**Kick-off: wheeled inspection robot for bundled overhead conductors**

Our transmission-line research group needs a robot for its own inspection trials. It rides on wheels along the two upper conductors of a bundle and carries a camera on an arm, so that nobody has to go out on the line. We will build about ten a year, each for a new series of experiments, and people will open them up and change things often.

**The line.** The conductors are 24 to 34 mm in diameter, 400 mm between centres, and slope by up to 20 degrees. A crew lowers the robot on from above with a hoist, and trials stay between two spacers. The line is switched off, but neighbouring circuits induce a charge on it, so the robot's frame must stay at the conductors' potential.

**What it must do**
- Travel at 0.4 m/s or more, up the full slope as well.
- Stop and hold on that slope if the radio link or the power fails.
- Bring the camera at least 200 mm below the tops of the conductors, to see them from underneath.
- Shift the camera at least 150 mm along the line while the wheels stand still.
- Carry 0.3 kg extra at the camera, for heavier optics.
- Run for 3 hours on its own 24 V supply, at a mean draw of 60 W.
- Weigh no more than 20 kg, so that two people can carry it to the tower.
- Work outdoors, in light rain too.

**Money.** Parts and outside work should stay under EUR 15,000 for each robot. Tooling has to pay for itself at ten robots a year.

**Shop.** We have the usual prototype workshop: lathes, sheet-metal equipment, welding, mills, polymer printers and a small rubber press. Local firms supply castings, gear cutting, heat treatment, circuit boards, surface finishing and moulded plastics.

## Design

**What the line asks for**

I start with the slope. At 18 kg, which is my working mass, 20 degrees pulls back with 18 × 9.81 × sin 20° = 60 N. The wheels press on the line with 166 N, so they need a friction coefficient of 0.36 if all four drive. With only two driven and the load shared evenly it would be 0.73, too much to expect of rubber on wet aluminium. All four wheels must drive.

The robot can hang under the conductors or sit on top. A hanging body is steadier, but its wheel arms would have to open and close round the wires while it swings from a hoist. Sitting on top, it is simply lowered on. With 400 mm between the wires the restoring moment is 18 × 9.81 × 0.2 = 35 N m, against about 6 N m from the arm stretched sideways. I put it on top.

The wheels have a rubber groove with a 17 mm root radius, which seats the 34 mm conductor exactly and lets the 24 mm one lie in the bottom. The groove is 24 mm deep, and that depth alone keeps the robot on the line. Each tyre is glued to a turned hub and held between two turned aluminium dishes. It is the one piece for which I plan a mould, at forty a year.

**Driving four wheels past a sliding body**

The camera has to move along the line with the wheels braked. I could slide the arm alone, but then every arm lead would flex at each stroke. I slide the whole body, with battery, boards and arm, on two size 12 rails in a trough in the chassis. Only the travel and slide cables and a bonding lead then cross the moving gap. The price is that the weight moves forward with the camera, so the battery sits toward the rear.

The slide also settles the drive. An axle from left to right at wheel height would cut through the space where the carriage posts travel. Four separate motors would add two gearboxes, brakes and sets of wiring, which the price aim doesn't favour. So there is one 40 W worm gear motor on each side, geared 20:25 to the rear axle, with a T5 belt to the front one. The motor gives 2.2 N m at 120 rpm. After the gears I count on 2.6 N m at 96 rpm, which at the 50 mm groove radius is 0.50 m/s and 2 × 2.6 / 0.05 = 104 N, against the 60 N needed.

Each motor has a spring-applied brake of 0.2 N m. Through 25:1 and 25:20 that is 6.2 N m at the wheels of a side, where the slope asks for 1.5. A lost link opens the motor relay and the brakes close.

Each 12 mm stainless axle runs in two bearings 24.5 mm apart, with the pulley between them. The wheel's middle lies 38.5 mm outside the outer bearing, so that bearing carries 2.6 times the wheel load, 113 N with the weight shared evenly. The bearing block's two cheeks are joined only by a bridge between the belt's runs. An endless belt therefore slips over a finished block, and nobody draws a bearing to change it. A cam pushes the front block along 3 mm slots to tension the belt.

The slide uses a Tr12x3 screw with a 20 W motor. At 400 rpm it moves 20 mm/s. I rate it at 150 N; even if all 18 kg were on the slide, the slope would ask for 60 N. The thread's lead angle is about 5 degrees, so the screw holds itself only with a friction coefficient above 0.09. Greased bronze comes close to that: the hold on the slope has to be tested, and if the slide creeps, its motor needs a brake. Rubber buffers end the 200 mm stroke.

**Getting the camera under the wire**

An arm that swings lengthwise stays in the middle of the robot. I let it fold in a plane across the robot, in front of the wheels, so that it can go down between the conductors or outside the right one. The links are 190 and 280 mm and the shoulder axis is 188 mm above the conductors' tops. With the upper arm at its right-hand limit, 52.5 degrees from straight down, the elbow is 72 mm above the tops. The forearm then hangs straight down and puts the lens axis, 31 mm beyond its end, 239 mm below them. With the camera tilted up 60 degrees, the middle of the lens's front is still 239 − 40.5 × sin 60° = 204 mm below. The 20 mm tube passes a 34 mm conductor with 22 mm to spare.

For the torque I allow 0.6 kg at 170 mm, 0.3 kg at 330, a 0.5 kg head at 490 and the 0.3 kg payload at 500. Stretched level, that is 5.8 N m at the shoulder and, by the same sum, 2.8 N m at the elbow. A worm drive would be cheaper, but it is bulky and its backlash shows in the picture. I take strain wave sets of 100:1 behind small planetary motors with brakes, rated at 12 and 5 N m. Each output runs in one crossed roller bearing. At the shoulder's 20 N m peak, the upper tube's turned neck (19.5 outside, 16 inside) sees 50 MPa, against a yield strength of about 275 MPa for 6061-T6. The 10 mm cable hole in each neck isn't in that sum and has to be worked out.

The head needs pan, roll and tilt, since the view turns as the arm swings. Three more joints like the elbow's would eat into the EUR 15,000, so I use bus servos of 1 N m. The worst of them needs about 0.4 N m with the payload. They have no brakes, so the head can sag with the power off.

**Ten a year**

A cast chassis would need a pattern and still have to be machined. A bent one would need separate seats for rails, motors and axles, each with its own error. I mill it from one plate of 6061 and finish the seats last, when the plate has stopped moving. The joint housings and brackets are milled too. Deck, hood and panels are laser-cut 5052, bent where needed. The gear covers carry almost no load and have an awkward shape, so they are printed in PA12.

**Power, leads and charge**

A 24 V, 10 Ah battery holds 240 Wh. One controller board and three identical drive boards serve the five motors, so one spare fits three places once its current jumpers are set. A side drag chain carries the travel cables and a rear one the slide's. The arm leaves through one sealed plug with a drip loop. Rubber tyres insulate the robot, so a carbon fibre brush on a bare aluminium arm touches the right conductor and bonds the chassis.

**Putting it together**

Rails and slide screw go into the trough first, then travel motors, axle blocks with their belts, and the deck. The arm is built on a bench and bolted on. The hood lifts off after twelve screws. Four eye bolts stand round the centre of mass for the hoist; the slings need a spreader bar 264 mm wide to stay clear of the hood.

**Check against the brief**

- Conductors: met, 24 to 34 mm at 400 mm centres.
- Speed: met by calculation, 0.50 m/s at rated load. Grip on a wet 20 degree slope is to be tested.
- Stop and hold: met in brake torque; grip as above.
- Camera depth: met in reach, 239 mm, or 204 mm looking up. The arm swings over the top and lowers the camera between the conductors; that the controller keeps it on this path is to be tested.
- Shift along the line: met in stroke, 200 mm; the slide's hold on the slope is to be tested.
- Payload: met in joint torque, on the allowed masses.
- Running time: met at a 60 W mean with a new, warm battery, 240 / 60 = 4 h. A cold or aged one must still give 180 Wh; that and the mean itself are to be tested.
- Mass: 20 kg not yet shown; 18 kg estimated without the catches, to be weighed with them.
- Frame potential: to be tested with the brush on a weathered conductor.
- Rain: to be tested. The hood sheds water, but the deck's drains are open underneath. The motors, servos, cameras and sensors outside it have no protection class named; their makers must confirm one before release.
- Price: not costed. Quotes must first show that the robot stays under EUR 15,000 and that the tyre mould pays for itself.

There are weak spots. I accept the first, as trials stay between two spacers. The others stay open, and the second and the last must be put right before I release the robot for the line. The wheel rims reach 24 mm below the conductors' tops and would strike a spacer bar, so the robot has to be hoisted over spacers. Nothing grips the conductors from below. A gust or a snag could drop 18 kg on people underneath, so each side needs a catch that the crew can close under the conductor after lowering and open again without the robot's power. This need is missed, and the model that follows has no catch. Its strength has to be worked out first: 18 kg hanging from one catch puts 177 × 0.129 = 23 N m into the chassis's 4 mm wing at the trough's wall, and a fall puts in more. Its mass comes out of the 2 kg in hand. While the robot travels on slopes, the slide must stay at half stroke or less; at rest and full stroke I estimate that it tips at 38 degrees, still to be tested. The controller therefore blocks travel after power-up until the slide has found its rear limit switch, and from then on whenever it stands beyond 100 mm. The brakes have no hand release, so a dead robot has to be lifted off. Nobody should go out on the line for that, so each robot comes with an insulating tow line, which stays on during trials. From the hoist's rear eyes it would rub on the gear covers, so it has a fifth eye bolt on the chassis's rear edge, 50 mm inboard of the right wheel and well clear of the rear chain. The crew keeps the line taut, so that it can't fall under a wheel. The pull that drags the robot with its wheels locked has to be measured; as the eye stands 116 mm off the middle, the same trial must show that the wheels stay in their grooves. The rear chain's loop hangs below the conductors' tops and can snag, so it needs a guard or a higher path before release.

design.py (build123d, millimetres) builds the pieces and their assembly, and ends with product, the parts list, where each made piece names the folder of its shop programs. Its other words: bodies: what moves as one, the first standing still; joins: how the copies of a body hold; joints: a tree, each at 0 in the pose drawn; stops: copies that meet at the end of a range; couples: gears, screws, belts and cables; rolls: how it runs on the floor; cables: drawn only; order: each copy with the way it comes from, and how far; show: about six seconds of the product at work; along: threaded on before the wire is fixed; slings: cloth or cord fast to two bodies; yearly: how many are made in a year; spec: the ratings, loads, sizes and flows of such a product; drives: what moves each axis; tools: tool points with their payload; unit: two parts of one bought reducer or screw. Part 1 of 5:

FILE: design.py
"""Four-wheeled inspection robot for bundled overhead conductors: carriage, sliding body and camera arm."""
import functools
import math

from build123d import *


# ---------------------------------------------------------------- main sizes (x rearward, y to the right, z up)
TRACK, WHEELBASE, AXLE_Z = 400, 380, 74
STROKE = 200  # body slide, forward
SHOULDER_Z, UPPER_X, FORE_X = 212, -358, -389  # height of the shoulder axis; planes of the two tubes
UPPER_L, FORE_L = 190, 280
UPPER_ANGLE, FORE_ANGLE, HEAD_ANGLE = 217.5, 34, -23  # from upright, toward the right
PITCH = {2: 0.4, 2.5: 0.45, 3: 0.5, 4: 0.7, 5: 0.8, 6: 1}  # ISO coarse threads
CLEAR = {2: 2.4, 2.5: 2.9, 3: 3.4, 4: 4.5, 5: 5.5, 6: 6.6}
SINK = {3: 6.72, 4: 8.96}  # ISO 10642 heads
WASHER_M3, END_WASHER = (3.2, 7, 0.5), (2.7, 8, 0.8)  # ISO 7089 M3, DIN 9021 M2.5
NYLON_NUTS = {3: (5.5, 2.4, 4), 6: (10, 5.2, 7)}  # ISO 10511: flats, hexagon, height
LEAD_IN, SEAT_PRESS, SPIGOT_PRESS = 0.4, 0.02, 0.01  # bearings sit N7 in aluminium and k5 on the lead screw; on the axles the end screw clamps them

# wheel: z runs outward from the middle of the groove
RIM_R, RIM_Z, DISH_T, DISH_SLOPE = 74, 34, 3, 35
HUB_R, HUB_Z, SPIGOT_R, WINDOW_R = 42, 10, 31, (11.5, 28.5)
SPOKES, SPOKE_T, BOSS_D, BOSS_Z = 8, 3, 20, 7
DISH_HOLE_D, DISH_HOLE_R, DISH_SCREW_R = 12, 55.5, 36.5
TYRE_LIP, THROAT_R, GROOVE_R = 2.5, 50, 17  # the root seats conductors of 24 to 34
CAP_D, CAP_L, WHEEL_TURN = 11, 20, 22.5

# axle, in the wheel's coordinates
AXLE_D, AXLE_HEAD_D, AXLE_HEAD_T, COLLAR_D = 12, 16, 2, 17
BLOCK_Z, BLOCK_W, BLOCK_X, BLOCK_R, BLOCK_FOOT, BELT_SLOT = -66, 35, (-36, 28), 17, 3.5, 3  # a block's -x points to the other axle
BRIDGE_X, BRIDGE_UNDER, BRIDGE_CORNER, BELT_WAY = -25, -8, 4.2, 13
B6001, B6901, B608, B6802, B684 = (12, 28, 8), (12, 24, 6), (8, 22, 7), (15, 24, 5), (4, 9, 4)
CIRCLIP_T, CIRCLIP_GROOVE, CIRCLIP_SLOT = 1.2, 29.4, 1.3  # DIN 472 28 x 1.2, which holds the outer bearing on its shoulder
PULLEY_L, PULLEY_FLANGE, PULLEY_FACE, PULLEY_TEETH, BELT_PITCH, BELT_W, SHIM_T = 16, 1.5, 12, 16, 5, 10, 1.5
PULLEY_HUB, PULLEY_Z = PULLEY_L - PULLEY_FACE - 2 * PULLEY_FLANGE, BLOCK_Z + B6901[2]
BELT_Y = TRACK / 2 + PULLEY_Z + PULLEY_HUB + PULLEY_FLANGE + PULLEY_FACE / 2
OUTER_SEAT, BLOCK_SHOULDER = B6901[2] + PULLEY_L + SHIM_T, (25, 1)  # the bearings stand 24.5 apart, with the pulley between them
DOWEL, DOWEL_X, DOWEL_Z, DOWEL_SLOT_H, DOWEL_PRESS, DOWEL_PLAY = (4, 8), (-18.5, 11), 26, 4.5, 0.02, 0.04
BLOCK_SCREWS = [(x, z) for x in (-30.5, 22.5) for z in (5, 28)]
CAM_R, CAM_T, CAM_THROW, CAM_LEVER = 10, 3, 3, (22, 7)  # 30 degrees each way give the slots' travel
MODULE, GEAR_TEETH, PINION_TEETH, GEAR_W, GEAR_HUB, BACKLASH = 1.5, 25, 20, 7, 1.5, 0.12
PINION_BORE, MOTOR_SHAFT_D, HUB_D = 8, 10, 18
GEAR_Z, HUB_END, HUB_NECK = BLOCK_Z - GEAR_HUB - GEAR_W, BLOCK_Z + OUTER_SEAT + B6001[2], 4
WHEEL_KEY, GEAR_KEY, PULLEY_KEY = (-16.4, 36), (-70.1, 8), (-52, 12)  # DIN 6885 4 x 4: middle, length
KEY_W, KEY_SEAT, KEY_TOP = 4, 3.5, 7.8
PINION_KEY_W, PINION_KEY_TOP = 3, 5.4
PINION_THREAD, PINION_WASHER = (3, 11), (3.2, 12, 1)  # DIN 332 M3 in the end of the motor's keyed shaft
MOTOR_Y, MOTOR_Z = 106, 50.5  # output face and axis of the travel motors
MOTOR_X = WHEELBASE / 2 - math.sqrt((MODULE * (GEAR_TEETH + PINION_TEETH) / 2) ** 2 - (AXLE_Z - MOTOR_Z) ** 2)
MOTOR_SCREWS = [(x, z) for x in (-28, 10) for z in (-7, -27)]
COVER_R, COVER_WALL, COVER_PLAY, COVER_EAR, COVER_SCREW_X = 21.5, 1.2, 0.3, (8, 2), (-48.5, 28)

CHASSIS_L, TROUGH_Y, WALL_T, BOTTOM_Z, FLOOR_Z, WING_Z, WING_T = 480, 71, 5, 30, 35, 56, 4
WAIST_Y, EAR_X, EAR_Y, CHASSIS_CORNER = 142, 130, 165, 20  # the waist's edge lies behind the belt
WING_HOLE_D, WING_HOLE_Y, WING_HOLES = 28, 92, (*range(-200, 1, 40), 222)
TUB_X, TUB_Y, TUB_FLOOR, TUB_CORNER = (127, 206), 143, 33, 10.5  # under each travel drive
MOTOR_BAY, PINION_PIT, DRAIN_D = (28, 190, TROUGH_Y, MOTOR_Y + 1), (148, 202, 123, 136.2), 3.4  # x from and to, y from and to
BELLY_CABLE_X, BELLY_GROOVE, FLOOR_X, FLUSH_HEAD = -162.5, 5, -156, (8, 2.2)
GUARD_Y, GUARD_L, GUARD_Z, GUARD_T, GUARD_POST_X, GUARD_SCREW_Z = 155, 330, (77, 98), 3, 87, 81
GUARD_POST_Y, GUARD_POST_W, GUARD_POST_T, GUARD_SCREW_X = 125, 11, 16, 4
SLEEVE_Y, SLEEVE_D, SLEEVE_WALL, SLEEVE_X, CLIP_X = -89, 14, 0.8, (-118, -64), (-20, 8)
CONNECTOR_X, CONNECTOR_SPIGOT = (-72, -28, 14), (10, 12)
SLEEVE_CLIP, TROUGH_CLIP, BELLY_CLIP, ARM_CLIP, SWITCH_CLIP = (SLEEVE_D, 13), (6.4, 7.5), (4.8, 7), (7.9, 8.5), (2.2, 6.5)  # P-clips: bore, distance to the screw
TROUGH_CABLE_Y, TROUGH_CLIP_X, BELLY_CLIP_X, ARM_CLIP_AT = -30, (-110, 65, 110), (-140, -100), (-283.5, 180.5)
SWITCH_LEAD_X, SWITCH_CLIP_Y = 160, (-14, 0)  # the rear switch's lead crosses on the floor, 4 under the nut bracket
# Four eyes round the centre of mass: with the slide at half its stroke the robot hangs level.
# Slings from a spreader bar as wide as the eyes stand pull in the rings' planes, clear of hood, chain and belts.
EYES = [(x, s * 132) for x in (-230, 118) for s in (-1, 1)]  # also for a tether
EYES += [(228, 116)]  # for the tow line, clear of gear cover, wheel and rear chain
BRUSH_X, BRUSH_ARM, BRUSH_ARM_SCREW_Y, BRUSH_SCREW_Y = -60, (20, 3), (118, 130), 15
BRUSH_BACK, BRISTLES, BRISTLE_ROOT = (8, 46, 10), (1.5, 40, 33), 3
CHASSIS_TAG, DECK_TAG, TAG_EYE, TAG_T = (126, -23), (-55, -14), 10.5, 0.3

# slide, mostly
RAIL_Y, RAIL_Z, RAIL_L, RAIL_PITCH, RAIL_H = 50, 37, 475, 25, 13
RAIL_HOLES = [k * RAIL_PITCH for k in range(-9, 10)]
CARRIAGE_X = (-15, 205)
CARRIAGE_HOLES = [(x, y) for x in (-7.5, 7.5) for y in (-10, 10)]
POST_L, POST_W, POST_WEB, POST_FOOT, POST_SCREW_X = 30, 27, 12, 5, 8
SCREW_Z, SCREW_D, SCREW_LEAD = 58, 12, 3
STAND_W, STAND_Z, STAND_TOP, STAND_SCREW_Y, STAND_PLAY = 40, 34, 83, 14, 0.06
SUPPORT_X, SUPPORT_T, SUPPORT_SCREW_X, CAP_T = 218, 20, 7, 2  # inner face of the rear support
CAP_SCREWS = [(-11, -14), (11, 18)]
BUFFER_L, BUFFER_Z, BUFFER_STUD = 10, 19, 10
SWITCH_AT, SWITCH_H, SWITCH_FOOT, SWITCH_SCREW_X, SWITCH_GAP = (-BUFFER_L - 2, 12), 7, 4, -14, 1.5  # trips 2 before the buffer; the nut bracket passes over it
BRACKET_T, BRACKET_SCREW_Y, NUT_D, NUT_FLANGE, NUT_SCREW_Y = 14, 12, 22, 5, 15.5
BRACKET_X = SUPPORT_X - BUFFER_L - BRACKET_T
FRONT_SUPPORT_X = BRACKET_X - STROKE - BUFFER_L
MOTOR_STAND_X, MOTOR_STAND_T, SLIDE_PILOT, SLIDE_PCD = -76, 10, 16, 26
COUPLING_X, COUPLING_L, COUPLING_D, SET_SCREW_L = -62, 24, 19, 6
SET_SCREWS = [(2.5 + SET_SCREW_L, 5), (3.5 + SET_SCREW_L, 19)]  # on the flats of the two shafts

# body
HOOD_X, HOOD_L, HOOD_Y, ROOF_Y, HOOD_Z, HOOD_T, HOOD_BEND = -237, 480, 105, 41, (99, 156, 215), 1.5, 2
HOOD_NOTCH, HOOD_HOLE = (-58, -2, 130), 4
PANEL_T, GASKET_T, GASKET_FREE = 3, 1, 1.5
DECK_Z, DECK_T, DECK_BEND, FLANGE_Z, TONGUE_Y = 96, 3, 4, 145, 40
DECK_TOP, DECK_Y = DECK_Z + DECK_T, HOOD_Y - HOOD_T
FRONT_X, REAR_X = HOOD_X + PANEL_T, HOOD_X + HOOD_L - PANEL_T  # inner faces of the panels
CLEAT_A, CLEAT_L, CLEAT_Z, CLEAT_PITCH, CLEAT_RIVETS = 12, 42, 124, 13, (-17.5, -8.5, 8.5, 17.5)
CLEAT_X = (FRONT_X + CLEAT_A / 2, REAR_X - CLEAT_A / 2)
CLEAT_Y, CLEAT_TOP = DECK_Y - DECK_T - CLEAT_A / 2, HOOD_Z[2] - HOOD_T - CLEAT_A / 2
PANEL_SCREWS = [(y, CLEAT_TOP) for y in CLEAT_RIVETS] + [(s * CLEAT_Y, CLEAT_Z + z) for s in (-1, 1) for z in CLEAT_RIVETS[1::2]]
BUTTON, LAMP, SOCKET, AERIAL, BUZZER = (-25, 184), (12, 184), (77, 122), (-72, 143), (0, 124)
DEVICE_HOLE, SLOT_AT, SLOT = 22.3, (50, 147), (60, 15)  # IEC 60947 22 mm devices
PANE_T, PANE_LAP = 2, 6
DEVICE_NUT, SOCKET_NUT, AERIAL_NUT = (22, 1, 27, 4), (13, 1, 17, 3), (6.35, 0.706, 8, 2)  # thread, pitch, flats, height; SMA is 1/4-36
DEVICE_L, SOCKET_L, AERIAL_L, BUZZER_L, BUZZER_EAR_T = 38, 18, 13, 15, 2.5  # behind the panel's face
BUZZER_EARS = [(BUZZER[0] - s * 17, BUZZER[1] + s * 16) for s in (-1, 1)]
GROMMET_D, GROMMET_BORE, GROMMET_OD, GROMMET_FLANGE = 20, 15, 25, 2
SIDE_GROMMET, FLOOR_GROMMET, TRAVEL_CABLE, TRAVEL_CABLE_UP = (-40, 116.5), (174, -29), 4.5, 2.5
ARM_SOCKET, ARM_SOCKET_NUT, ARM_SOCKET_L, ARM_PLUG_BEND, ARM_PLUG_L = (62, 152), (29, 1.5, 36, 5), (18, 14), 36, 34  # SP29, behind and before the panel's face
DECK_DRAINS = [(x, y) for x in (-222, 222) for y in (-88, 88)]
LIP_X, LIP_W, LIP_H, LIP_Z = (0, 226), 17, 20, 130

# drag chains: pitch, height, width, wall, window
SIDE_CHAIN, SIDE_CHAIN_Y, SIDE_CHAIN_X, SIDE_CHAIN_Z = (18, 19, 14, 1.5, (10, 10)), -114, (-8, 197, -132), 116.5
SIDE_END_SCREWS = [(SIDE_CHAIN_X[0] - 9, SIDE_CHAIN_Z + z) for z in (-5, 5)]
SIDE_FOOT_SCREWS = [(SIDE_CHAIN_X[2] - x, SIDE_CHAIN_Y) for x in (5, 13)]
REAR_CHAIN, REAR_CHAIN_Y, REAR_END_T = (10, 10, 12, 1.5, (4.5, 4.5)), -29, 3
REAR_LOOP = [(215, 90), (265, 90), (317, 90), (344, 88), (363, 83), (379, 73), (391, 60), (398, 43), (395, 24), (379, 11), (356, 7), (329, 7), (303, 16), (270, 32), (240, 45), (215, 51), (195, 52)]
REAR_END_SCREWS, REAR_FOOT_SCREWS = [[(REAR_LOOP[k][0] - x, REAR_CHAIN_Y) for x in (5, 14)] for k in (0, -1)]

# equipment on the deck
BATTERY, BATTERY_X, TRAY_T, TRAY_Y, TRAY_LIP, PAD_T = (150, 80, 70), 80, 1.5, 58, 16, 3.5
STRAP_X, STRAP_W, STRAP_SCREW_Y = (-45, 45), 20, 52
DRIVE_BOARD, CONTROLLER_BOARD, BOARD_T, BOARD_EDGE = (84, 64), (100, 72), 1.6, 4
STANDOFF_H, STANDOFF_THREAD, STANDOFF_FLATS, STANDOFF_NECK = 8, 6, 5.5, 1.5 * PITCH[3]
DRIVE_AT, CONTROLLER_AT = [(-100, -50), (-188, -50), (-188, 50)], (-88, 50)
DRIVE_PLUGS = {"A": (19, -24), "B": (-19, -24), "bus": (0, 25)}
CONTROLLER_PLUGS = {"bus1": (-32, -28), "bus2": (-14, -28), "bus3": (4, -28), "head": (-43, 2), "battery": (33.5, -28), "panel": (43, -6), "5V": (43, 12), "12V": (32, 28), "radio": (14, 28), "video": (-3, 28)}
UNIT, UNIT_EAR, UNIT_Y, UNIT_X = (54, 32, 20), 32, 80, (36, 116)  # converters on the right, radios on the left
FUSE_AT, FUSE_SCREW_Y = (229, 50), 5

# arm
TUBE_D, TUBE_WALL, SOCKET_D, TUBE_PLAY, CABLE_HOLE, CABLE_HOLE_AT = 20, 2, 19.5, 0.04, 10, 7
LINK_W, LINK_T, ROOT_L, ROOT_SOCKET, CLAMP_Y, ROOT_CLAMPS = 34, 26, 42, 14, 13.5, (29, 37)
SLIT_W, SLIT_SAW, SLIT_Y = 1.5, 30, 23
FLANGE_D, FLANGE_PCD, FLANGE_SEAT, FLANGE_NECK = 26, 20, 3, 2  # output flange of both joints
# Strain wave cup sets of sizes 14 and 11, and the crossed roller bearings, housings and motors that go with them
SHOULDER_GEAR = dict(d=50, width=6, pcd=44, screw=3, screw_l=20, cup=35.5, reach=18.5, boss=(23, 3), bore=11, boss_pcd=17, hub=(14.6, 4), shaft=6, set_screw=(3, 4),
                     bearing=(25, 41, 8), case=54, length=32, room=37, motor_pcd=21, pilot=12)
ELBOW_GEAR = dict(d=40, width=5, pcd=35, screw=2.5, screw_l=16, cup=28, reach=14.5, boss=(17.8, 2.4), bore=6, boss_pcd=12, hub=(12.5, 3), shaft=5, set_screw=(2, 3),
                  bearing=(20, 36, 8), case=46, length=LINK_T, room=30, motor_pcd=17, pilot=10)
JOINT_GAP = UPPER_X - FORE_X - LINK_T  # from a housing to the link that it turns
RETAINER_T, RING_T, RING_STEP, RING_LAP, PLATE_T, PLATE_RELIEF, SEAM, PILOT_PLAY, END_GAP = 2, 2, 0.3, 2, 5, 1, 0.5, 0.02, 0.3
# Each ring of a crossed roller bearing, 0 to 0.075 under its width, stands proud of its seat by the nip and is clamped
NIP, HUB_JOURNAL = 0.15, 4
CASE_L, CASE_FOOT, ENCODER_TURN = SHOULDER_GEAR["length"], 36, 30
PLUG_D, PLUG_L = 7, 6  # M5 plugs, 4 poles of 1 A, pass the holes in the tubes; each arm motor has one for motor and brake and one for the encoder
MOTOR_SCREW_HEAD, FLANGE_SCREW_HEAD = (4.3, 2.2), 6  # counterbores
ELBOW_NECK, ELBOW_SOCKET, ELBOW_CLAMPS = 44, 22, (-39, -31)
ROOT_SLIT, ELBOW_SLIT = (ROOT_L + 18, ROOT_CLAMPS[0] - 1), (-ELBOW_NECK - 18, ELBOW_CLAMPS[1] - 1)  # the way of the saw
COLUMN_W, COLUMN_X, COLUMN_TOP, SHELF_T = 26, -304, 189, 8
SHOULDER_X = UPPER_X + LINK_T / 2
CASE_X = SHOULDER_X + JOINT_GAP + CASE_L  # rear face of the shoulder housing
SHELF_Z = SHOULDER_Z - CASE_FOOT
SHELF_SCREWS = [(CASE_X - x, y) for x in (9, 25) for y in (-8, 8)]
COLUMN_SCREWS = [(x, y) for x in (-294, -250) for y in (-7, 7)]
COLUMN_PANEL_SCREWS = [(y, z) for y in (-7, 7) for z in (125, 180)]
WRIST_AT, WRIST_CLAMP, WRIST_SOCKET, WRIST_Z, WRIST_Y, WRIST_TOP = 214, 16, 14, (-14, 16), 14.5, 33.5
ROOT_HOLE, ELBOW_HOLE, WRIST_HOLE = ROOT_SOCKET + CABLE_HOLE_AT, ELBOW_SOCKET - ELBOW_NECK - CABLE_HOLE_AT, WRIST_SOCKET - WRIST_CLAMP - CABLE_HOLE_AT
ELBOW_MOTOR_D, ELBOW_MOTOR_L, TIE_AT = 22, 68, 18
SERVO, SERVO_AXIS, HORN_H, HORN_R = (36, 24, 24), 10, 3, 4.8
HORN_HOLES = [(0, HORN_R), (-HORN_R, 0), (0, -HORN_R)]
SERVO_FACE_HOLES = [(x, y) for x in (-14, -22) for y in (-9, 9)]
SERVO_SIDE_HOLES, SERVO_PLUG = (-8, 4), 6
JOURNAL_PLAY, JOURNAL_FLOAT = 0.02, 0.5  # the servos locate pan and roll; their journals slide in the support bearings, with the shoulders clear
TURRET_X, TURRET_T, TURRET_W, UPRIGHT_Z = WRIST_TOP + JOURNAL_FLOAT, 3, 28, (3, 13)
ROLL_X = FORE_L - WRIST_AT
HEAD_W, LEG_Z, WEB_X, CHEEK_Z = 24, (22, 27), (44, 49), (-31, -27)
TILT_X, TILT_Z, CRADLE_W, CRADLE_T, CRADLE_REACH, LEDGE_T = 31, 40, 22, 3, 16.5, 3  # the camera's tilt axis and cradle
CAMERA_L, CAMERA_SCREWS, CAMERA_PLUG, DOME_Z = 26, [(-7, -4), (7, -4)], (0, -16), 11
LENS_Z, REAR_LENS_Z, MOUNT_L, CS_MOUNT, S_MOUNT = CAMERA_L - 6, -8, 4, (25.4, 0.794), (12, 0.5)  # lens threads 1-32 UN and M12x0.5
CHEEK_SCREWS = [(sum(WEB_X) / 2, y) for y in (-7, 7)]
RANGER_H, RANGER_Z, RANGER_SCREWS, REAR_CAMERA_SCREWS = 12, 9, [(-3, 15), (7, 15)], [(-8, 0), (8, 0)]
SENSOR_BAND_Y, SENSOR_BAND = 21, (1.8, 1)  # width, thickness
WEB_HOLE_D, WEB_HOLES = 4, [(y, z) for y in (-7, 0, 7) for z in (-13, -5, 3)]

UP, DOWN = (Align.CENTER, Align.CENTER, Align.MIN), (Align.CENTER, Align.CENTER, Align.MAX)
X, Y, Z = Vector(1, 0, 0), Vector(0, 1, 0), Vector(0, 0, 1)
CUT, SIDES = Mode.SUBTRACT, (-1, 1)


# ---------------------------------------------------------------- features
def at(points, way=Z):
    """A place on a face for each point, with its z pointing out of the face."""
    return [Plane(origin=p, z_dir=way).location for p in points]


def level(points, z, way=Z):
    return at([(x, y, z) for x, y in points], way)


def across(points, x, way):
    return at([(x, y, z) for y, z in points], way)


def along(points, y, way):
    return at([(x, y, z) for x, z in points], way)


def ring(d, count, turn=0):
    return [(d / 2 * math.cos(a), d / 2 * math.sin(a)) for a in (math.radians(turn + 360 * k / count) for k in range(count))]


def block(x0, x1, y0, y1, z0, z1, mode=Mode.ADD):
    with Locations(((x0 + x1) / 2, (y0 + y1) / 2, (z0 + z1) / 2)):
        Box(abs(x1 - x0), abs(y1 - y0), abs(z1 - z0), mode=mode)


def rod(d, z0, z1, mode=Mode.ADD):
    with Locations((0, 0, (z0 + z1) / 2)):
        Cylinder(d / 2, abs(z1 - z0), mode=mode)


def holes(places, d, depth):
    with Locations(*places):
        Cylinder(d / 2, depth, align=DOWN, mode=CUT)


def tapped(places, size, depth):
    """Blind threads, drilled three pitches deeper."""
    holes(places, size, depth)
    holes(places, size - PITCH[size], depth + 3 * PITCH[size])


def sunk(places, d, mouth):
    """A 90 degree countersink from mouth down to d."""
    with Locations(*places):
        Cone(d / 2, mouth / 2, (mouth - d) / 2, align=DOWN, mode=CUT)


def countersunk(places, size, depth):
    holes(places, CLEAR[size], depth)
    sunk(places, CLEAR[size], SINK[size])


def seat(places, d, depth):
    """A fitted bore with its lead-in."""
    holes(places, d, depth)
    sunk(places, d, d + 2 * LEAD_IN)


def sockets(places):
    """A lead's plug on its socket"""
    with Locations(*places):
        Cylinder(PLUG_D / 2, PLUG_L, align=UP)


def pocket(x0, x1, y0, y1, floor, radius):
    """The plan of a milled pocket, on its floor."""
    with BuildSketch(Plane.XY.offset(floor)) as plan:
        with Locations(((x0 + x1) / 2, (y0 + y1) / 2)):
            RectangleRounded(abs(x1 - x0), abs(y1 - y0), radius)
    return plan.sketch


def turned(outline):
    """The half section (radius, z) of a round piece."""
    with BuildSketch(Plane.XZ) as half:
        Polygon(*outline, align=None)
    return half.sketch


def slit(start, end):
    """The cut of the slitting saw through a clamp's side wall."""
    with BuildSketch(Plane.XY.offset(-SLIT_W / 2)) as cut:
        SlotCenterPoint(((start + end) / 2, SLIT_Y), (end, SLIT_Y), SLIT_SAW)
    return cut.sketch


def clamp_holes(xs, z0, z1):
    holes(level([(x, CLAMP_Y) for x in xs], z0, -Z), CLEAR[3], -z0)
    holes(level([(x, CLAMP_Y) for x in xs], z1), 3, z1)


def folded(plane, outside, thickness, radius):
    """The section of a bent sheet whose outer face runs through the points, with the metal to the right of their way."""
    corners = [Vector(*p) for p in outside]
    rights = [(b - a).normalized().cross(Z) for a, b in zip(corners, corners[1:])]
    inner = [c + (a + b) * (thickness / (1 + a.dot(b))) for c, a, b in zip(corners, rights[:1] + rights, rights + rights[-1:])]
    with BuildSketch(plane) as section:
        Polygon(*[(p.X, p.Y) for p in inner + corners[::-1]], align=None)
        for out, inn, a, b in zip(corners[1:], inner[1:], rights, rights[1:]):
            convex = a.cross(b).Z < 0
            for corner, r in ((inn, radius + thickness * (not convex)), (out, radius + thickness * convex)):
                fillet(section.vertices().sort_by_distance(corner)[0], r)
    return section.sketch


# ---------------------------------------------------------------- wheels
SLOPE = math.tan(math.radians(DISH_SLOPE))
DISH_KNEE = RIM_R - (RIM_Z - DISH_T - HUB_Z) / SLOPE  # where the dish's back leaves the hub's plane
DISH_HOLE_Z = RIM_Z - (RIM_R - DISH_T - DISH_HOLE_R) * SLOPE
DISH_HOLES = [Rot(0, 0, 360 * k / SPOKES) * Pos(DISH_HOLE_R, 0, DISH_HOLE_Z) * Rot(0, -DISH_SLOPE, 0) for k in range(SPOKES)]
DISH_SCREWS = ring(2 * DISH_SCREW_R, 4)
DISH_OUTLINE = [(SPIGOT_R, HUB_Z), (DISH_KNEE, HUB_Z), (RIM_R, RIM_Z - DISH_T), (RIM_R, RIM_Z), (RIM_R - DISH_T, RIM_Z), (DISH_KNEE - DISH_T, HUB_Z + DISH_T), (SPIGOT_R, HUB_Z + DISH_T)]


def make_wheel_dish():
    with BuildPart() as dish:
        revolve(turned(DISH_OUTLINE), Axis.Z)
        holes([place * Pos(0, 0, 1) for place in DISH_HOLES], DISH_HOLE_D, 8)
        holes(level(DISH_SCREWS, HUB_Z + DISH_T), CLEAR[3], DISH_T)
    return dish.part


def hub_half(boss_z):
    """One face of the hub, from the boss out to the rim."""
    spigot, top = SPIGOT_R - 0.025, HUB_Z + DISH_T
    return [(BOSS_D / 2, boss_z), (WINDOW_R[1] + 0.5, boss_z), (WINDOW_R[1] + 0.5, top), (spigot - LEAD_IN, top), (spigot, top - LEAD_IN), (spigot, HUB_Z), (HUB_R, HUB_Z)]


def make_wheel_hub():
    inboard = [(r, -z) for r, z in hub_half(BOSS_Z)][::-1] + [(BOSS_D / 2, HUB_END + HUB_NECK), (COLLAR_D / 2, HUB_END), (AXLE_D / 2, HUB_END)]
    with BuildSketch(Plane.XY.offset(BOSS_Z)) as windows:
        Circle(WINDOW_R[1])
        Circle(WINDOW_R[0], mode=CUT)
        with PolarLocations(0, SPOKES // 2, angular_range=180):
            Rectangle(2 * HUB_R, SPOKE_T, mode=CUT)
        fillet(windows.vertices(), 2.6)
    with BuildPart() as hub:
        revolve(turned([(AXLE_D / 2, BOSS_Z)] + hub_half(BOSS_Z) + inboard), Axis.Z)
        extrude(windows.sketch, -2 * BOSS_Z, mode=CUT)
        sunk(level([(0, 0)], HUB_END, -Z), AXLE_D, AXLE_D + 2 * LEAD_IN)
        block(0, KEY_TOP, -KEY_W / 2, KEY_W / 2, HUB_END, BOSS_Z, CUT)
        for side in SIDES:
            tapped(level(DISH_SCREWS, side * HUB_Z, side * Z), 3, 6)
    return hub.part


def tyre_section():
    lip, centre = RIM_Z - DISH_T - TYRE_LIP, THROAT_R + GROOVE_R
    turn = math.atan2(lip, RIM_R - centre) + math.acos(GROOVE_R / math.hypot(lip, RIM_R - centre))  # where the flank runs into the root
    r, z = centre + GROOVE_R * math.cos(turn), GROOVE_R * math.sin(turn)
    with BuildSketch(Plane.XZ) as section:
        half = [(HUB_R, HUB_Z), (DISH_KNEE, HUB_Z), (RIM_R, RIM_Z - DISH_T), (RIM_R, lip)]
        with BuildLine():
            Polyline((r, -z), *[(u, -v) for u, v in half[::-1]], *half, (r, z))
            ThreePointArc((r, z), (THROAT_R, 0), (r, -z))
        make_face()
    return section.sketch


def make_tyre():
    with BuildPart() as tyre:
        revolve(tyre_section(), Axis.Z)
    return tyre.part


CAP_OUTLINE = [(CLEAR[5] / 2, 0), (COLLAR_D / 2, 0), (COLLAR_D / 2, 3), (CAP_D / 2, 3), (CAP_D / 2, CAP_L - 0.5), (CAP_D / 2 - 0.5, CAP_L), (CLEAR[5] / 2, CAP_L)]


def make_wheel_cap():
    with BuildPart() as cap:
        revolve(turned(CAP_OUTLINE), Axis.Z)
    return cap.part


# ---------------------------------------------------------------- travel drive
AXLE_END, AXLE_THREAD = BOSS_Z - 1, 11


def axle(head_z, *keys):
    """The pulley's key slides in from the wheel's end, along one keyway with the wheel's."""
    r, back = AXLE_D / 2, head_z - AXLE_HEAD_T
    start, end = PULLEY_KEY[0] - PULLEY_KEY[1] / 2, WHEEL_KEY[0] + WHEEL_KEY[1] / 2
    with BuildPart() as shaft:
        revolve(turned([(0, back), (AXLE_HEAD_D / 2, back), (AXLE_HEAD_D / 2, head_z), (r, head_z), (r, AXLE_END - 0.5), (r - 0.5, AXLE_END), (0, AXLE_END)]), Axis.Z)
        with BuildSketch(Plane.YZ.offset(KEY_SEAT)):
            for middle, length in (*keys, ((start + end) / 2, end - start)):
                with Locations((0, middle)):
                    SlotOverall(length, KEY_W, rotation=90)
        extrude(amount=r, mode=CUT)
        tapped(level([(0, 0)], AXLE_END), 5, AXLE_THREAD)
    return shaft.part


def make_rear_axle():
    return axle(GEAR_Z, GEAR_KEY)


def make_front_axle():
    return axle(BLOCK_Z)


def make_key(length):
    with BuildPart() as key:
        with BuildSketch(Plane.YZ.offset(KEY_SEAT)):
            SlotOverall(length, KEY_W, rotation=90)
        extrude(amount=KEY_W)
    return key.part


BLOCK_SOLE, BLOCK_Y = WING_Z - AXLE_Z, TRACK / 2 + BLOCK_Z


def block_outline(play=0):
    r, nose, top = BLOCK_R + play, BRIDGE_X - 1.5 * play, BLOCK_SOLE + BLOCK_FOOT + play
    toe, heel, touch = BLOCK_X[0] - play, BLOCK_X[1] + play, ring(2 * r, 1, math.degrees(math.acos(r / nose)))[0]
    with BuildSketch() as outline:
        with BuildLine():
            Polyline(touch, (nose, 0), (nose, top), (toe, top), (toe, BLOCK_SOLE), (heel, BLOCK_SOLE), (heel, top), (r, top), (r, 0))
            ThreePointArc((r, 0), (0, r), touch)
        make_face()
    return outline.sketch


def make_bearing_block():
    """Two cheeks, each with a bearing and a foot; the axle runs along z, y is up. Their only bridge lies between the belt's runs,
    so that the endless belt slips over the finished block. Two dowels in slots keep it square while the belt is tensioned."""
    belt = BELT_Y - BLOCK_Y
    with BuildPart() as body:
        extrude(block_outline(), BLOCK_W, dir=Z)
        with BuildSketch(Plane.XZ.offset(-BLOCK_SOLE - BLOCK_FOOT)):  # the pulley's gap
            with Locations((-BLOCK_R, B6901[2])):
                RectangleRounded(3 * BLOCK_R, OUTER_SEAT - BLOCK_SHOULDER[1] - B6901[2], BRIDGE_CORNER, align=Align.MIN)
        extrude(amount=-2 * BLOCK_R, mode=CUT)
        block(*BLOCK_X, BLOCK_SOLE, BRIDGE_UNDER, belt - BELT_WAY / 2, belt + BELT_WAY / 2, CUT)
        seat(level([(0, 0)], 0, -Z), B6901[1] - SEAT_PRESS, B6901[2])
        rod(BLOCK_SHOULDER[0], B6901[2], BLOCK_W, CUT)
        seat(level([(0, 0)], BLOCK_W), B6001[1] - SEAT_PRESS, BLOCK_W - OUTER_SEAT)
        rod(CIRCLIP_GROOVE, OUTER_SEAT + B6001[2], OUTER_SEAT + B6001[2] + CIRCLIP_SLOT, CUT)
        for places, width, depth in ((BLOCK_SCREWS, CLEAR[3], BLOCK_FOOT), ([(x, DOWEL_Z) for x in DOWEL_X], DOWEL[0] + DOWEL_PLAY, DOWEL_SLOT_H)):
            with BuildSketch(Plane.XZ.offset(-BLOCK_SOLE)):
                with Locations(*places):
                    SlotCenterToCenter(BELT_SLOT, width)
            extrude(amount=-depth, mode=CUT)
    return body.part


def make_mirrored_bearing_block():
    other = make_bearing_block()
    with BuildPart() as body:
        mirror(other, Plane.YZ)
    return body.part


def make_belt_cam():
    """An eccentric with a lever, on a screw that stands open inboard of the belt: it pushes a front block forward and backs it against the belt's pull."""
    with BuildPart() as cam:
        with BuildSketch():
            with Locations((0, CAM_THROW)):
                Circle(CAM_R)
            with Locations((CAM_LEVER[0] / 2, 0)):
                SlotCenterToCenter(*CAM_LEVER)
        extrude(amount=CAM_T)
        holes(level([(0, 0)], CAM_T), CLEAR[3], CAM_T)
    return cam.part


def spur_gear(teeth, bore, key_w, key_top, hub=0):
    """20 degree involute teeth; one tooth and the keyway lie on x."""
    pitch_r, angle = MODULE * teeth / 2, math.radians(20)
    base, tip, root = pitch_r * math.cos(angle), pitch_r + MODULE, pitch_r - 1.25 * MODULE

    def flank(r, side, tooth):
        roll = math.acos(min(base / r, 1))
        half = (math.pi * MODULE / 2 - BACKLASH) / (2 * pitch_r) + math.tan(angle) - angle - math.tan(roll) + roll
        turn = 2 * math.pi * tooth / teeth + side * half
        return r * math.cos(turn), r * math.sin(turn)

    edges = []
    for k in range(teeth):
        edges += [Edge.make_line(flank(root, side, k), flank(base, side, k)) for side in SIDES]
        edges += [Edge.make_three_point_arc(*(flank(r, side, k) for r in (base, pitch_r, tip))) for side in SIDES]
        edges += [Edge.make_three_point_arc(*(flank(tip, side, k) for side in (-1, 0, 1))), Edge.make_three_point_arc(flank(root, 1, k), flank(root, 0, k + 0.5), flank(root, -1, k + 1))]
    with BuildPart() as gear:
        extrude(Face(Wire(edges)), GEAR_W, dir=Z)
        rod(HUB_D, 0, GEAR_W + hub)
        rod(bore, 0, GEAR_W + hub, CUT)
        sunk(level([(0, 0)], 0, -Z), bore, bore + 2 * LEAD_IN)
        block(0, key_top, -key_w / 2, key_w / 2, 0, GEAR_W + hub, CUT)
    return gear.part


def make_axle_gear():
    return spur_gear(GEAR_TEETH, AXLE_D, KEY_W, KEY_TOP, GEAR_HUB)


def make_pinion():
    return spur_gear(PINION_TEETH, PINION_BORE, PINION_KEY_W, PINION_KEY_TOP)


COVER_Z = PINION_PIT[2] - BLOCK_Y  # inner face of its inboard wall
COVER_SCREWS = [(x, COVER_Z / 2) for x in COVER_SCREW_X]


def gear_room(wall=0):
    r, front = COVER_R + wall, PINION_PIT[0] - WHEELBASE / 2 - wall
    slope = (-r / math.sqrt(2), r / math.sqrt(2))
    with BuildSketch() as room:
        with BuildLine():
            Polyline(slope, (front, front + r * math.sqrt(2)), (front, BLOCK_SOLE), (r, BLOCK_SOLE), (r, 0))
            ThreePointArc((r, 0), (0, r), slope)
        make_face()
    return room.sketch


def make_left_gear_cover():
    """Shuts the greased gears in, over their pit and round the bearing block, in whose coordinates it lies."""
    with BuildPart() as cover:
        extrude(gear_room(COVER_WALL).moved(Pos(0, 0, COVER_Z - COVER_WALL)), 2 * COVER_WALL - COVER_Z, dir=Z)
        with BuildSketch(Plane.XZ.offset(-BLOCK_SOLE)):
            with Locations((sum(COVER_SCREW_X) / 2, COVER_Z / 2)):
                SlotCenterToCenter(COVER_SCREW_X[1] - COVER_SCREW_X[0], COVER_EAR[0])
        extrude(amount=-COVER_EAR[1])
        extrude(gear_room(), -COVER_Z, dir=-Z, mode=CUT)
        extrude(block_outline(COVER_PLAY).moved(Pos(0, 0, -COVER_PLAY)), BLOCK_W, dir=Z, mode=CUT)
        holes(along(COVER_SCREWS, BLOCK_SOLE, -Y), CLEAR[3], COVER_EAR[1])
    return cover.part


def make_right_gear_cover():
    left = make_left_gear_cover()
    with BuildPart() as cover:
        mirror(left, Plane.YZ)
    return cover.part


def make_pulley():
    """T5, 16 teeth, for a 10 mm belt."""
    with BuildPart() as pulley:
        with BuildSketch(Plane.XY.offset(PULLEY_HUB + PULLEY_FLANGE)):
            Circle(24.62 / 2)
            with PolarLocations(24.62 / 2, PULLEY_TEETH, start_angle=180 / PULLEY_TEETH):
                Polygon((0.3, 1.7), (-1.95, 0.9), (-1.95, -0.9), (0.3, -1.7), align=None, mode=CUT)
        extrude(amount=PULLEY_FACE)
        for z in (PULLEY_HUB, PULLEY_L - PULLEY_FLANGE):
            rod(28, z, z + PULLEY_FLANGE)
        rod(HUB_D, 0, PULLEY_L)
        rod(AXLE_D, 0, PULLEY_L, CUT)
        block(0, KEY_TOP, -KEY_W / 2, KEY_W / 2, 0, PULLEY_L, CUT)
    return pulley.part


def make_belt():
    """T5 x 840, round two pulleys on the x axis."""
    r, arc = PULLEY_TEETH * BELT_PITCH / (2 * math.pi), PULLEY_TEETH * BELT_PITCH / 2

    def point(s, out):
        side, s = (1, s) if s < WHEELBASE + arc else (-1, s - WHEELBASE - arc)
        turn = max(s - WHEELBASE, 0) / r
        return side * (min(s, WHEELBASE) - WHEELBASE / 2 + (r + out) * math.sin(turn)), side * (r + out) * math.cos(turn)

    tooth = [(-1.325, -0.5), (-0.89, -1.7), (0.89, -1.7), (1.325, -0.5)]
    with BuildPart() as belt:
        with BuildSketch():
            SlotCenterToCenter(WHEELBASE, 2 * r + 1)
            Polygon(*[point((k + 0.5) * BELT_PITCH + s, out) for k in range(2 * WHEELBASE // BELT_PITCH + PULLEY_TEETH) for s, out in tooth][::-1], align=None, mode=CUT)
        extrude(amount=BELT_W / 2, both=True)
    return belt.part


MOTOR_HALF, MOTOR_DEPTH, GEARBOX_X, CAN_L, ENCODER_L = MOTOR_Z - TUB_FLOOR, 34, (-36, 18), 82, 14
BOOT_UP, BOOT_D, BOOT_L = 11, (7.5, 6), 6


def make_travel_motor():
    """Worm gearbox, motor and brake in a row along -x; the output points to +z."""
    with BuildPart() as motor:
        block(*GEARBOX_X, -MOTOR_HALF, MOTOR_HALF, -MOTOR_DEPTH, 0)
        fillet(motor.edges().filter_by(Axis.Z), 3)
        with Locations(*at([(GEARBOX_X[0], 0, -MOTOR_DEPTH / 2)], -X)):
            for d, start, end in ((33, 0, 62), (31, 62, 64), (33, 64, CAN_L)):
                rod(d, start, end)
        rod(MOTOR_SHAFT_D + 0.1, -25, 0, CUT)
        for side in SIDES:
            holes(along(MOTOR_SCREWS, side * MOTOR_HALF, side * Y), 4, 8)
    return motor.part


def make_travel_encoder():
    """The motor's tail cap, turned so that the boot of its fixed lead is uppermost."""
    with BuildPart() as encoder:
        rod(30, 0, ENCODER_L)
        with Locations((BOOT_UP, 0, ENCODER_L)):
            Cone(BOOT_D[0] / 2, BOOT_D[1] / 2, BOOT_L, align=UP)
    return encoder.part


PINION_Z = TRACK / 2 + GEAR_Z - MOTOR_Y


def make_travel_motor_shaft():
    with BuildPart() as shaft:
        rod(MOTOR_SHAFT_D, -25, PINION_Z)
        rod(PINION_BORE, PINION_Z, PINION_Z + GEAR_W - 0.5)
        block(0, PINION_KEY_TOP - 0.2, -PINION_KEY_W / 2, PINION_KEY_W / 2, PINION_Z, PINION_Z + GEAR_W - 0.5)
        holes(level([(0, 0)], PINION_Z + GEAR_W - 0.5), *PINION_THREAD)
    return shaft.part


GUARD_SCREWS = [(s * GUARD_POST_X + t * GUARD_SCREW_X, GUARD_SCREW_Z) for s in SIDES for t in SIDES]


def make_belt_guard():
    with BuildPart() as guard:
        with BuildSketch():
            with Locations((0, sum(GUARD_Z) / 2)):
                RectangleRounded(GUARD_L, GUARD_Z[1] - GUARD_Z[0], 2)
        extrude(amount=GUARD_T)
        holes(level(GUARD_SCREWS, GUARD_T), CLEAR[3], GUARD_T)
    return guard.part


def make_guard_post():
    """Stands beside the belt and reaches out between its runs; x is outward, y is up."""
    reach, high = GUARD_Y - GUARD_POST_Y, GUARD_SCREW_Z - WING_Z
    with BuildPart() as post:
        with BuildSketch() as outline:
            Polygon((0, 0), (GUARD_POST_W, 0), (GUARD_POST_W, high - 7), (reach, high - 7), (reach, high + 3), (0, high + 3), align=None)
            fillet(outline.vertices().sort_by_distance((GUARD_POST_W, high - 7))[0], 3.5)
        extrude(amount=GUARD_POST_T / 2, both=True)
        tapped(along([(GUARD_POST_W / 2, s * GUARD_SCREW_X) for s in SIDES], 0, -Y), 3, 7)
        tapped(across([(high, s * GUARD_SCREW_X) for s in SIDES], reach, X), 3, 7)
    return post.part


# ---------------------------------------------------------------- chassis
BLOCK_HOLES = [(e * (WHEELBASE / 2 + x), s * (BLOCK_Y + z)) for e in (1, -1) for s in SIDES for x, z in BLOCK_SCREWS]
# The rear dowels stand at the ends of their slots and fix the gears' centre distance.
DOWEL_HOLES = [(e * (WHEELBASE / 2 + x + k * (e > 0) * BELT_SLOT / 2), s * (BLOCK_Y + DOWEL_Z)) for e in (1, -1) for s in SIDES for k, x in zip(SIDES, DOWEL_X)]
CAM_HOLES = [(CAM_R - WHEELBASE / 2 - BLOCK_X[0], s * (BLOCK_Y + BLOCK_SCREWS[0][1] - CAM_THROW)) for s in SIDES]
COVER_HOLES = [(WHEELBASE / 2 + x, s * (BLOCK_Y + z)) for s in SIDES for x, z in COVER_SCREWS]
MOTOR_HOLES = [(MOTOR_X + x, s * (MOTOR_Y + z)) for s in SIDES for x, z in MOTOR_SCREWS]
SHAFT_WAY, SHAFT_WAY_Z = MOTOR_SHAFT_D + 1, MOTOR_Z - MOTOR_SHAFT_D / 2 - 0.5
BRUSH_ARM_HOLES, BRUSH_HOLES = [(BRUSH_X, y) for y in BRUSH_ARM_SCREW_Y], [(BRUSH_X, TRACK / 2 + s * BRUSH_SCREW_Y) for s in SIDES]
GUARD_POST_HOLES = [(x, s * (GUARD_POST_Y + GUARD_POST_W / 2)) for s in SIDES for x, _ in GUARD_SCREWS]
SUPPORT_HOLES = [(x, s * STAND_SCREW_Y) for x in (SUPPORT_X + SUPPORT_SCREW_X, FRONT_SUPPORT_X - SUPPORT_SCREW_X) for s in SIDES]
MOTOR_STAND_HOLES = [(MOTOR_STAND_X + MOTOR_STAND_T / 2, s * STAND_SCREW_Y) for s in SIDES]
RAIL_SCREWS = [(x, s * RAIL_Y) for s in SIDES for x in RAIL_HOLES]
CLIP_HOLES = [(x, s * (SLEEVE_Y + SLEEVE_CLIP[1])) for s in (1, -1) for x in CLIP_X]
SWITCH_CLIP_HOLES = [(SWITCH_LEAD_X - SWITCH_CLIP[1], y) for y in SWITCH_CLIP_Y]
TROUGH_CLIP_HOLES = [(x, TROUGH_CABLE_Y + TROUGH_CLIP[1]) for x in TROUGH_CLIP_X]
BELLY_CLIP_HOLES = [(x, BELLY_CLIP[1] - SLEEVE_Y) for x in BELLY_CLIP_X]
SWITCH_HOLES = [(x + e * (SWITCH_AT[0] + SWITCH_SCREW_X), e * SWITCH_AT[1]) for x, e in ((SUPPORT_X, 1), (FRONT_SUPPORT_X, -1))]

def make_chassis():
    end = CHASSIS_L / 2
    quarter = [(EAR_X, WAIST_Y), (EAR_X, EAR_Y), (end, EAR_Y)]
    half = [(-x, y) for x, y in quarter[::-1]] + quarter
    with BuildPart() as chassis:
        with BuildSketch(Plane.XY.offset(WING_Z)) as plan:
            Polygon(*[(x, -y) for x, y in half], *half[::-1], align=None)
            corners = plan.vertices().group_by(Axis.X)
            fillet([v for row in corners[1:-1] for v in row], 6.5)
            fillet(plan.vertices().group_by(Axis.X)[0] + plan.vertices().group_by(Axis.X)[-1], CHASSIS_CORNER)
            with Locations(*[(x, s * WING_HOLE_Y) for x in WING_HOLES for s in SIDES]):
                Circle(WING_HOLE_D / 2, mode=CUT)
        extrude(amount=-WING_T)
        with BuildSketch(Plane.XY.offset(BOTTOM_Z)) as belly:
            Rectangle(CHASSIS_L, 2 * TROUGH_Y)
            with Locations((sum(TUB_X) / 2, 0)):
                Rectangle(TUB_X[1] - TUB_X[0], 2 * TUB_Y)
            fillet(belly.vertices().filter_by_position(Axis.X, TUB_X[0] - 1, TUB_X[1] + 1), TUB_CORNER)
        extrude(amount=WING_Z - BOTTOM_Z - WING_T)
        block(-end, end, WALL_T - TROUGH_Y, TROUGH_Y - WALL_T, RAIL_Z, WING_Z, CUT)
        extrude(pocket(FLOOR_X, CHASSIS_L, 8 - RAIL_Y, RAIL_Y - 8, FLOOR_Z, TUB_CORNER), WING_Z, mode=CUT)
        extrude(pocket(FLOOR_X, CHASSIS_L, -STAND_W / 2, STAND_W / 2, STAND_Z, TUB_CORNER), WING_Z, mode=CUT)  # lines up the screw's supports
        for s in SIDES:
            for (x0, x1, y0, y1), radius in ((MOTOR_BAY, 5.2), (PINION_PIT, 4.2)):
                extrude(pocket(x0, x1, s * y0, s * y1, TUB_FLOOR, radius), WING_Z, mode=CUT)
            block(MOTOR_X - SHAFT_WAY / 2, MOTOR_X + SHAFT_WAY / 2, s * MOTOR_BAY[3], s * PINION_PIT[2], SHAFT_WAY_Z, WING_Z, CUT)
            holes(level([(WHEELBASE / 2, s * sum(PINION_PIT[2:]) / 2)], TUB_FLOOR), DRAIN_D, TUB_FLOOR - BOTTOM_Z)
        block(BELLY_CABLE_X - BELLY_GROOVE / 2, BELLY_CABLE_X + BELLY_GROOVE / 2, -TROUGH_Y, TROUGH_Y, BOTTOM_Z, BOTTOM_Z + BELLY_GROOVE, CUT)
        holes(level(RAIL_SCREWS, RAIL_Z), 3, RAIL_Z - BOTTOM_Z)
        holes(level(REAR_FOOT_SCREWS + TROUGH_CLIP_HOLES + SWITCH_HOLES + SWITCH_CLIP_HOLES + [CHASSIS_TAG], FLOOR_Z), 3, FLOOR_Z - BOTTOM_Z)
        holes(level(SUPPORT_HOLES + MOTOR_STAND_HOLES, STAND_Z), CLEAR[4], STAND_Z - BOTTOM_Z)
        holes(level(SUPPORT_HOLES + MOTOR_STAND_HOLES, BOTTOM_Z, -Z), *FLUSH_HEAD)
        tapped(level(BLOCK_HOLES + COVER_HOLES, WING_Z), 3, WING_T + 1.5)
        holes(level(DOWEL_HOLES, WING_Z), DOWEL[0] - DOWEL_PRESS, WING_T)
        holes(level(GUARD_POST_HOLES, WING_Z), CLEAR[3], WING_T)
        holes(level(EYES, WING_Z), CLEAR[6], WING_T)
        holes(level(SIDE_FOOT_SCREWS + CLIP_HOLES + BELLY_CLIP_HOLES + CAM_HOLES + BRUSH_ARM_HOLES, WING_Z), 3, WING_T)
        countersunk(level(MOTOR_HOLES, BOTTOM_Z, -Z), 4, TUB_FLOOR - BOTTOM_Z)
    return chassis.part


def make_eye_bolt():
    with BuildPart() as bolt:
        revolve(turned([(0, -13), (2.4, -13), (3, -12.4), (3, 0), (10, 0), (10, 2.7), (2.2, 6), (0, 6)]), Axis.Z)
        with Locations(Location((0, 0, 18.2), (90, 0, 0))):
            Torus(14, 4)
    return bolt.part


def make_brush_arm():
    """Left bare, so that it conducts; it holds the bonding brush over the right conductor."""
    width, thick = BRUSH_ARM
    with BuildPart() as arm:
        extrude(pocket(-width / 2, width / 2, BRUSH_ARM_SCREW_Y[0] - 6 - TRACK / 2, BRUSH_BACK[1] / 2, 0, 3), thick)
        holes(level([(0, y - TRACK / 2) for _, y in BRUSH_ARM_HOLES + BRUSH_HOLES], thick), CLEAR[3], thick)
    return arm.part


BRUSH_THREADS = level([(0, s * BRUSH_SCREW_Y) for s in SIDES], 0)


def make_brush():
    fibres = make_bristles()
    with BuildPart() as back:
        block(-BRUSH_BACK[0] / 2, BRUSH_BACK[0] / 2, -BRUSH_BACK[1] / 2, BRUSH_BACK[1] / 2, -BRUSH_BACK[2], 0)
        holes(BRUSH_THREADS, 3, 6)
        add(fibres, mode=CUT)
    return back.part


def make_bristles():
    with BuildPart() as fibres:
        block(-BRISTLES[0] / 2, BRISTLES[0] / 2, -BRISTLES[1] / 2, BRISTLES[1] / 2, -BRUSH_BACK[2] - BRISTLES[2], BRISTLE_ROOT - BRUSH_BACK[2])
    return fibres.part


def make_solder_tag():
    with BuildPart() as tag:
        with BuildSketch():
            Circle(2.75)
            with Locations((TAG_EYE / 2, 0)):
                SlotCenterToCenter(TAG_EYE, 3)
            Circle(1.6, mode=CUT)
            with Locations((TAG_EYE, 0)):
                Circle(0.7, mode=CUT)
        extrude(amount=TAG_T)
    return tag.part


# ---------------------------------------------------------------- slide
def make_rail():
    with BuildPart() as rail:
        block(-RAIL_L / 2, RAIL_L / 2, -6, 6, 0, 8)
        for side in SIDES:
            block(-RAIL_L / 2, RAIL_L / 2, side * 5, side * 6, 4.5, 6.5, CUT)
        holes(level([(x, 0) for x in RAIL_HOLES], 8), 3.5, 8)
        holes(level([(x, 0) for x in RAIL_HOLES], 8), 6, 4.5)
    return rail.part


def make_carriage():
    with BuildPart() as carriage:
        block(-11, 11, -13.5, 13.5, 3, RAIL_H)
        block(-17.3, 17.3, -13, 13, 3, RAIL_H - 0.5)
        block(-18, 18, -6.03, 6.03, 0, 8.03, CUT)
        for side in SIDES:
            block(-17.3, 17.3, side * 5.03, side * 6.1, 4.53, 6.47)
        holes(level(CARRIAGE_HOLES, RAIL_H), 3, 3.5)
    return carriage.part


POST_H = DECK_Z - RAIL_Z - RAIL_H


def make_carriage_post():
    with BuildPart() as post:
        block(-POST_L / 2, POST_L / 2, -POST_W / 2, POST_W / 2, 0, POST_FOOT)
        block(-POST_L / 2, POST_L / 2, -POST_WEB / 2, POST_WEB / 2, 0, POST_H)
        holes(level(CARRIAGE_HOLES, POST_FOOT), CLEAR[3], POST_FOOT)
        tapped(level([(s * POST_SCREW_X, 0) for s in SIDES], POST_H), 4, 8.5)
    return post.part


STAND_Y, STAND_FOOT, STAND_HEAD = (STAND_W - STAND_PLAY) / 2, STAND_Z - SCREW_Z, STAND_TOP - SCREW_Z


def make_screw_support():
    """The screw runs along x; the face toward the nut is x = 0."""
    with BuildPart() as support:
        block(0, SUPPORT_T, -STAND_Y, STAND_Y, STAND_FOOT, STAND_HEAD)
        holes(across([(0, 0)], 0, -X), B608[1] - 4, SUPPORT_T)
        seat(across([(0, 0)], 0, -X), B608[1] - SEAT_PRESS, B608[2])
        tapped(across([(0, BUFFER_Z)], 0, -X), 4, BUFFER_STUD + 1.5)
        tapped(across(CAP_SCREWS, SUPPORT_T, X), 4, 7.5)
        tapped(level([(SUPPORT_SCREW_X, s * STAND_SCREW_Y) for s in SIDES], STAND_FOOT, -Z), 4, 7.5)
    return support.part


def make_support_cap():
    with BuildPart() as cap:
        with BuildSketch():
            with Locations((0, (STAND_FOOT + 1 + STAND_HEAD) / 2)):
                RectangleRounded(STAND_W, STAND_HEAD - STAND_FOOT - 1, 2)
        extrude(amount=CAP_T)
        holes(level(CAP_SCREWS, CAP_T), CLEAR[4], CAP_T)
    return cap.part


SLIDE_MOTOR_SCREWS = ring(SLIDE_PCD, 4, 45)


def make_motor_stand():
    with BuildPart() as stand:
        block(0, MOTOR_STAND_T, -STAND_Y, STAND_Y, STAND_FOOT, 18)
        seat(across([(0, 0)], 0, -X), SLIDE_PILOT, MOTOR_STAND_T)
        holes(across(SLIDE_MOTOR_SCREWS, 0, -X), CLEAR[3], MOTOR_STAND_T)
        tapped(level([(MOTOR_STAND_T / 2, s * STAND_SCREW_Y) for s in SIDES], STAND_FOOT, -Z), 4, 7.5)
    return stand.part


def make_nut_bracket():
    with BuildPart() as bracket:
        block(0, BRACKET_T, -STAND_W / 2, STAND_W / 2, STAND_Z + SWITCH_H + SWITCH_GAP - SCREW_Z, DECK_Z - SCREW_Z)
        seat(across([(0, 0)], 0, -X), NUT_D, BRACKET_T)
        tapped(across([(s * NUT_SCREW_Y, 0) for s in SIDES], 0, -X), 4, 8.5)
        tapped(level([(BRACKET_T / 2, s * BRACKET_SCREW_Y) for s in SIDES], DECK_Z - SCREW_Z), 4, 8.5)
    return bracket.part


def make_lead_screw():
    with BuildPart() as screw:
        rod(SCREW_D, FRONT_SUPPORT_X, SUPPORT_X)
        rod(B608[0], COUPLING_X + COUPLING_L / 2 + 1, FRONT_SUPPORT_X)
        rod(B608[0] + SPIGOT_PRESS / 2, FRONT_SUPPORT_X - B608[2] - 1, SUPPORT_X + B608[2] + 1)
        block(B608[0] / 2 - 0.5, B608[0], -B608[0], B608[0], COUPLING_X, COUPLING_X + COUPLING_L, CUT)
    return screw.part


def make_lead_nut():
    with BuildPart() as nut:
        with BuildSketch():
            Circle(20)
            Rectangle(40, 24, mode=Mode.INTERSECT)
        extrude(amount=-NUT_FLANGE)
        rod(NUT_D - 0.04, 0, 20)
        rod(SCREW_D, -NUT_FLANGE, 20, CUT)
        holes(level([(s * NUT_SCREW_Y, 0) for s in SIDES], 0), CLEAR[4], NUT_FLANGE)
    return nut.part
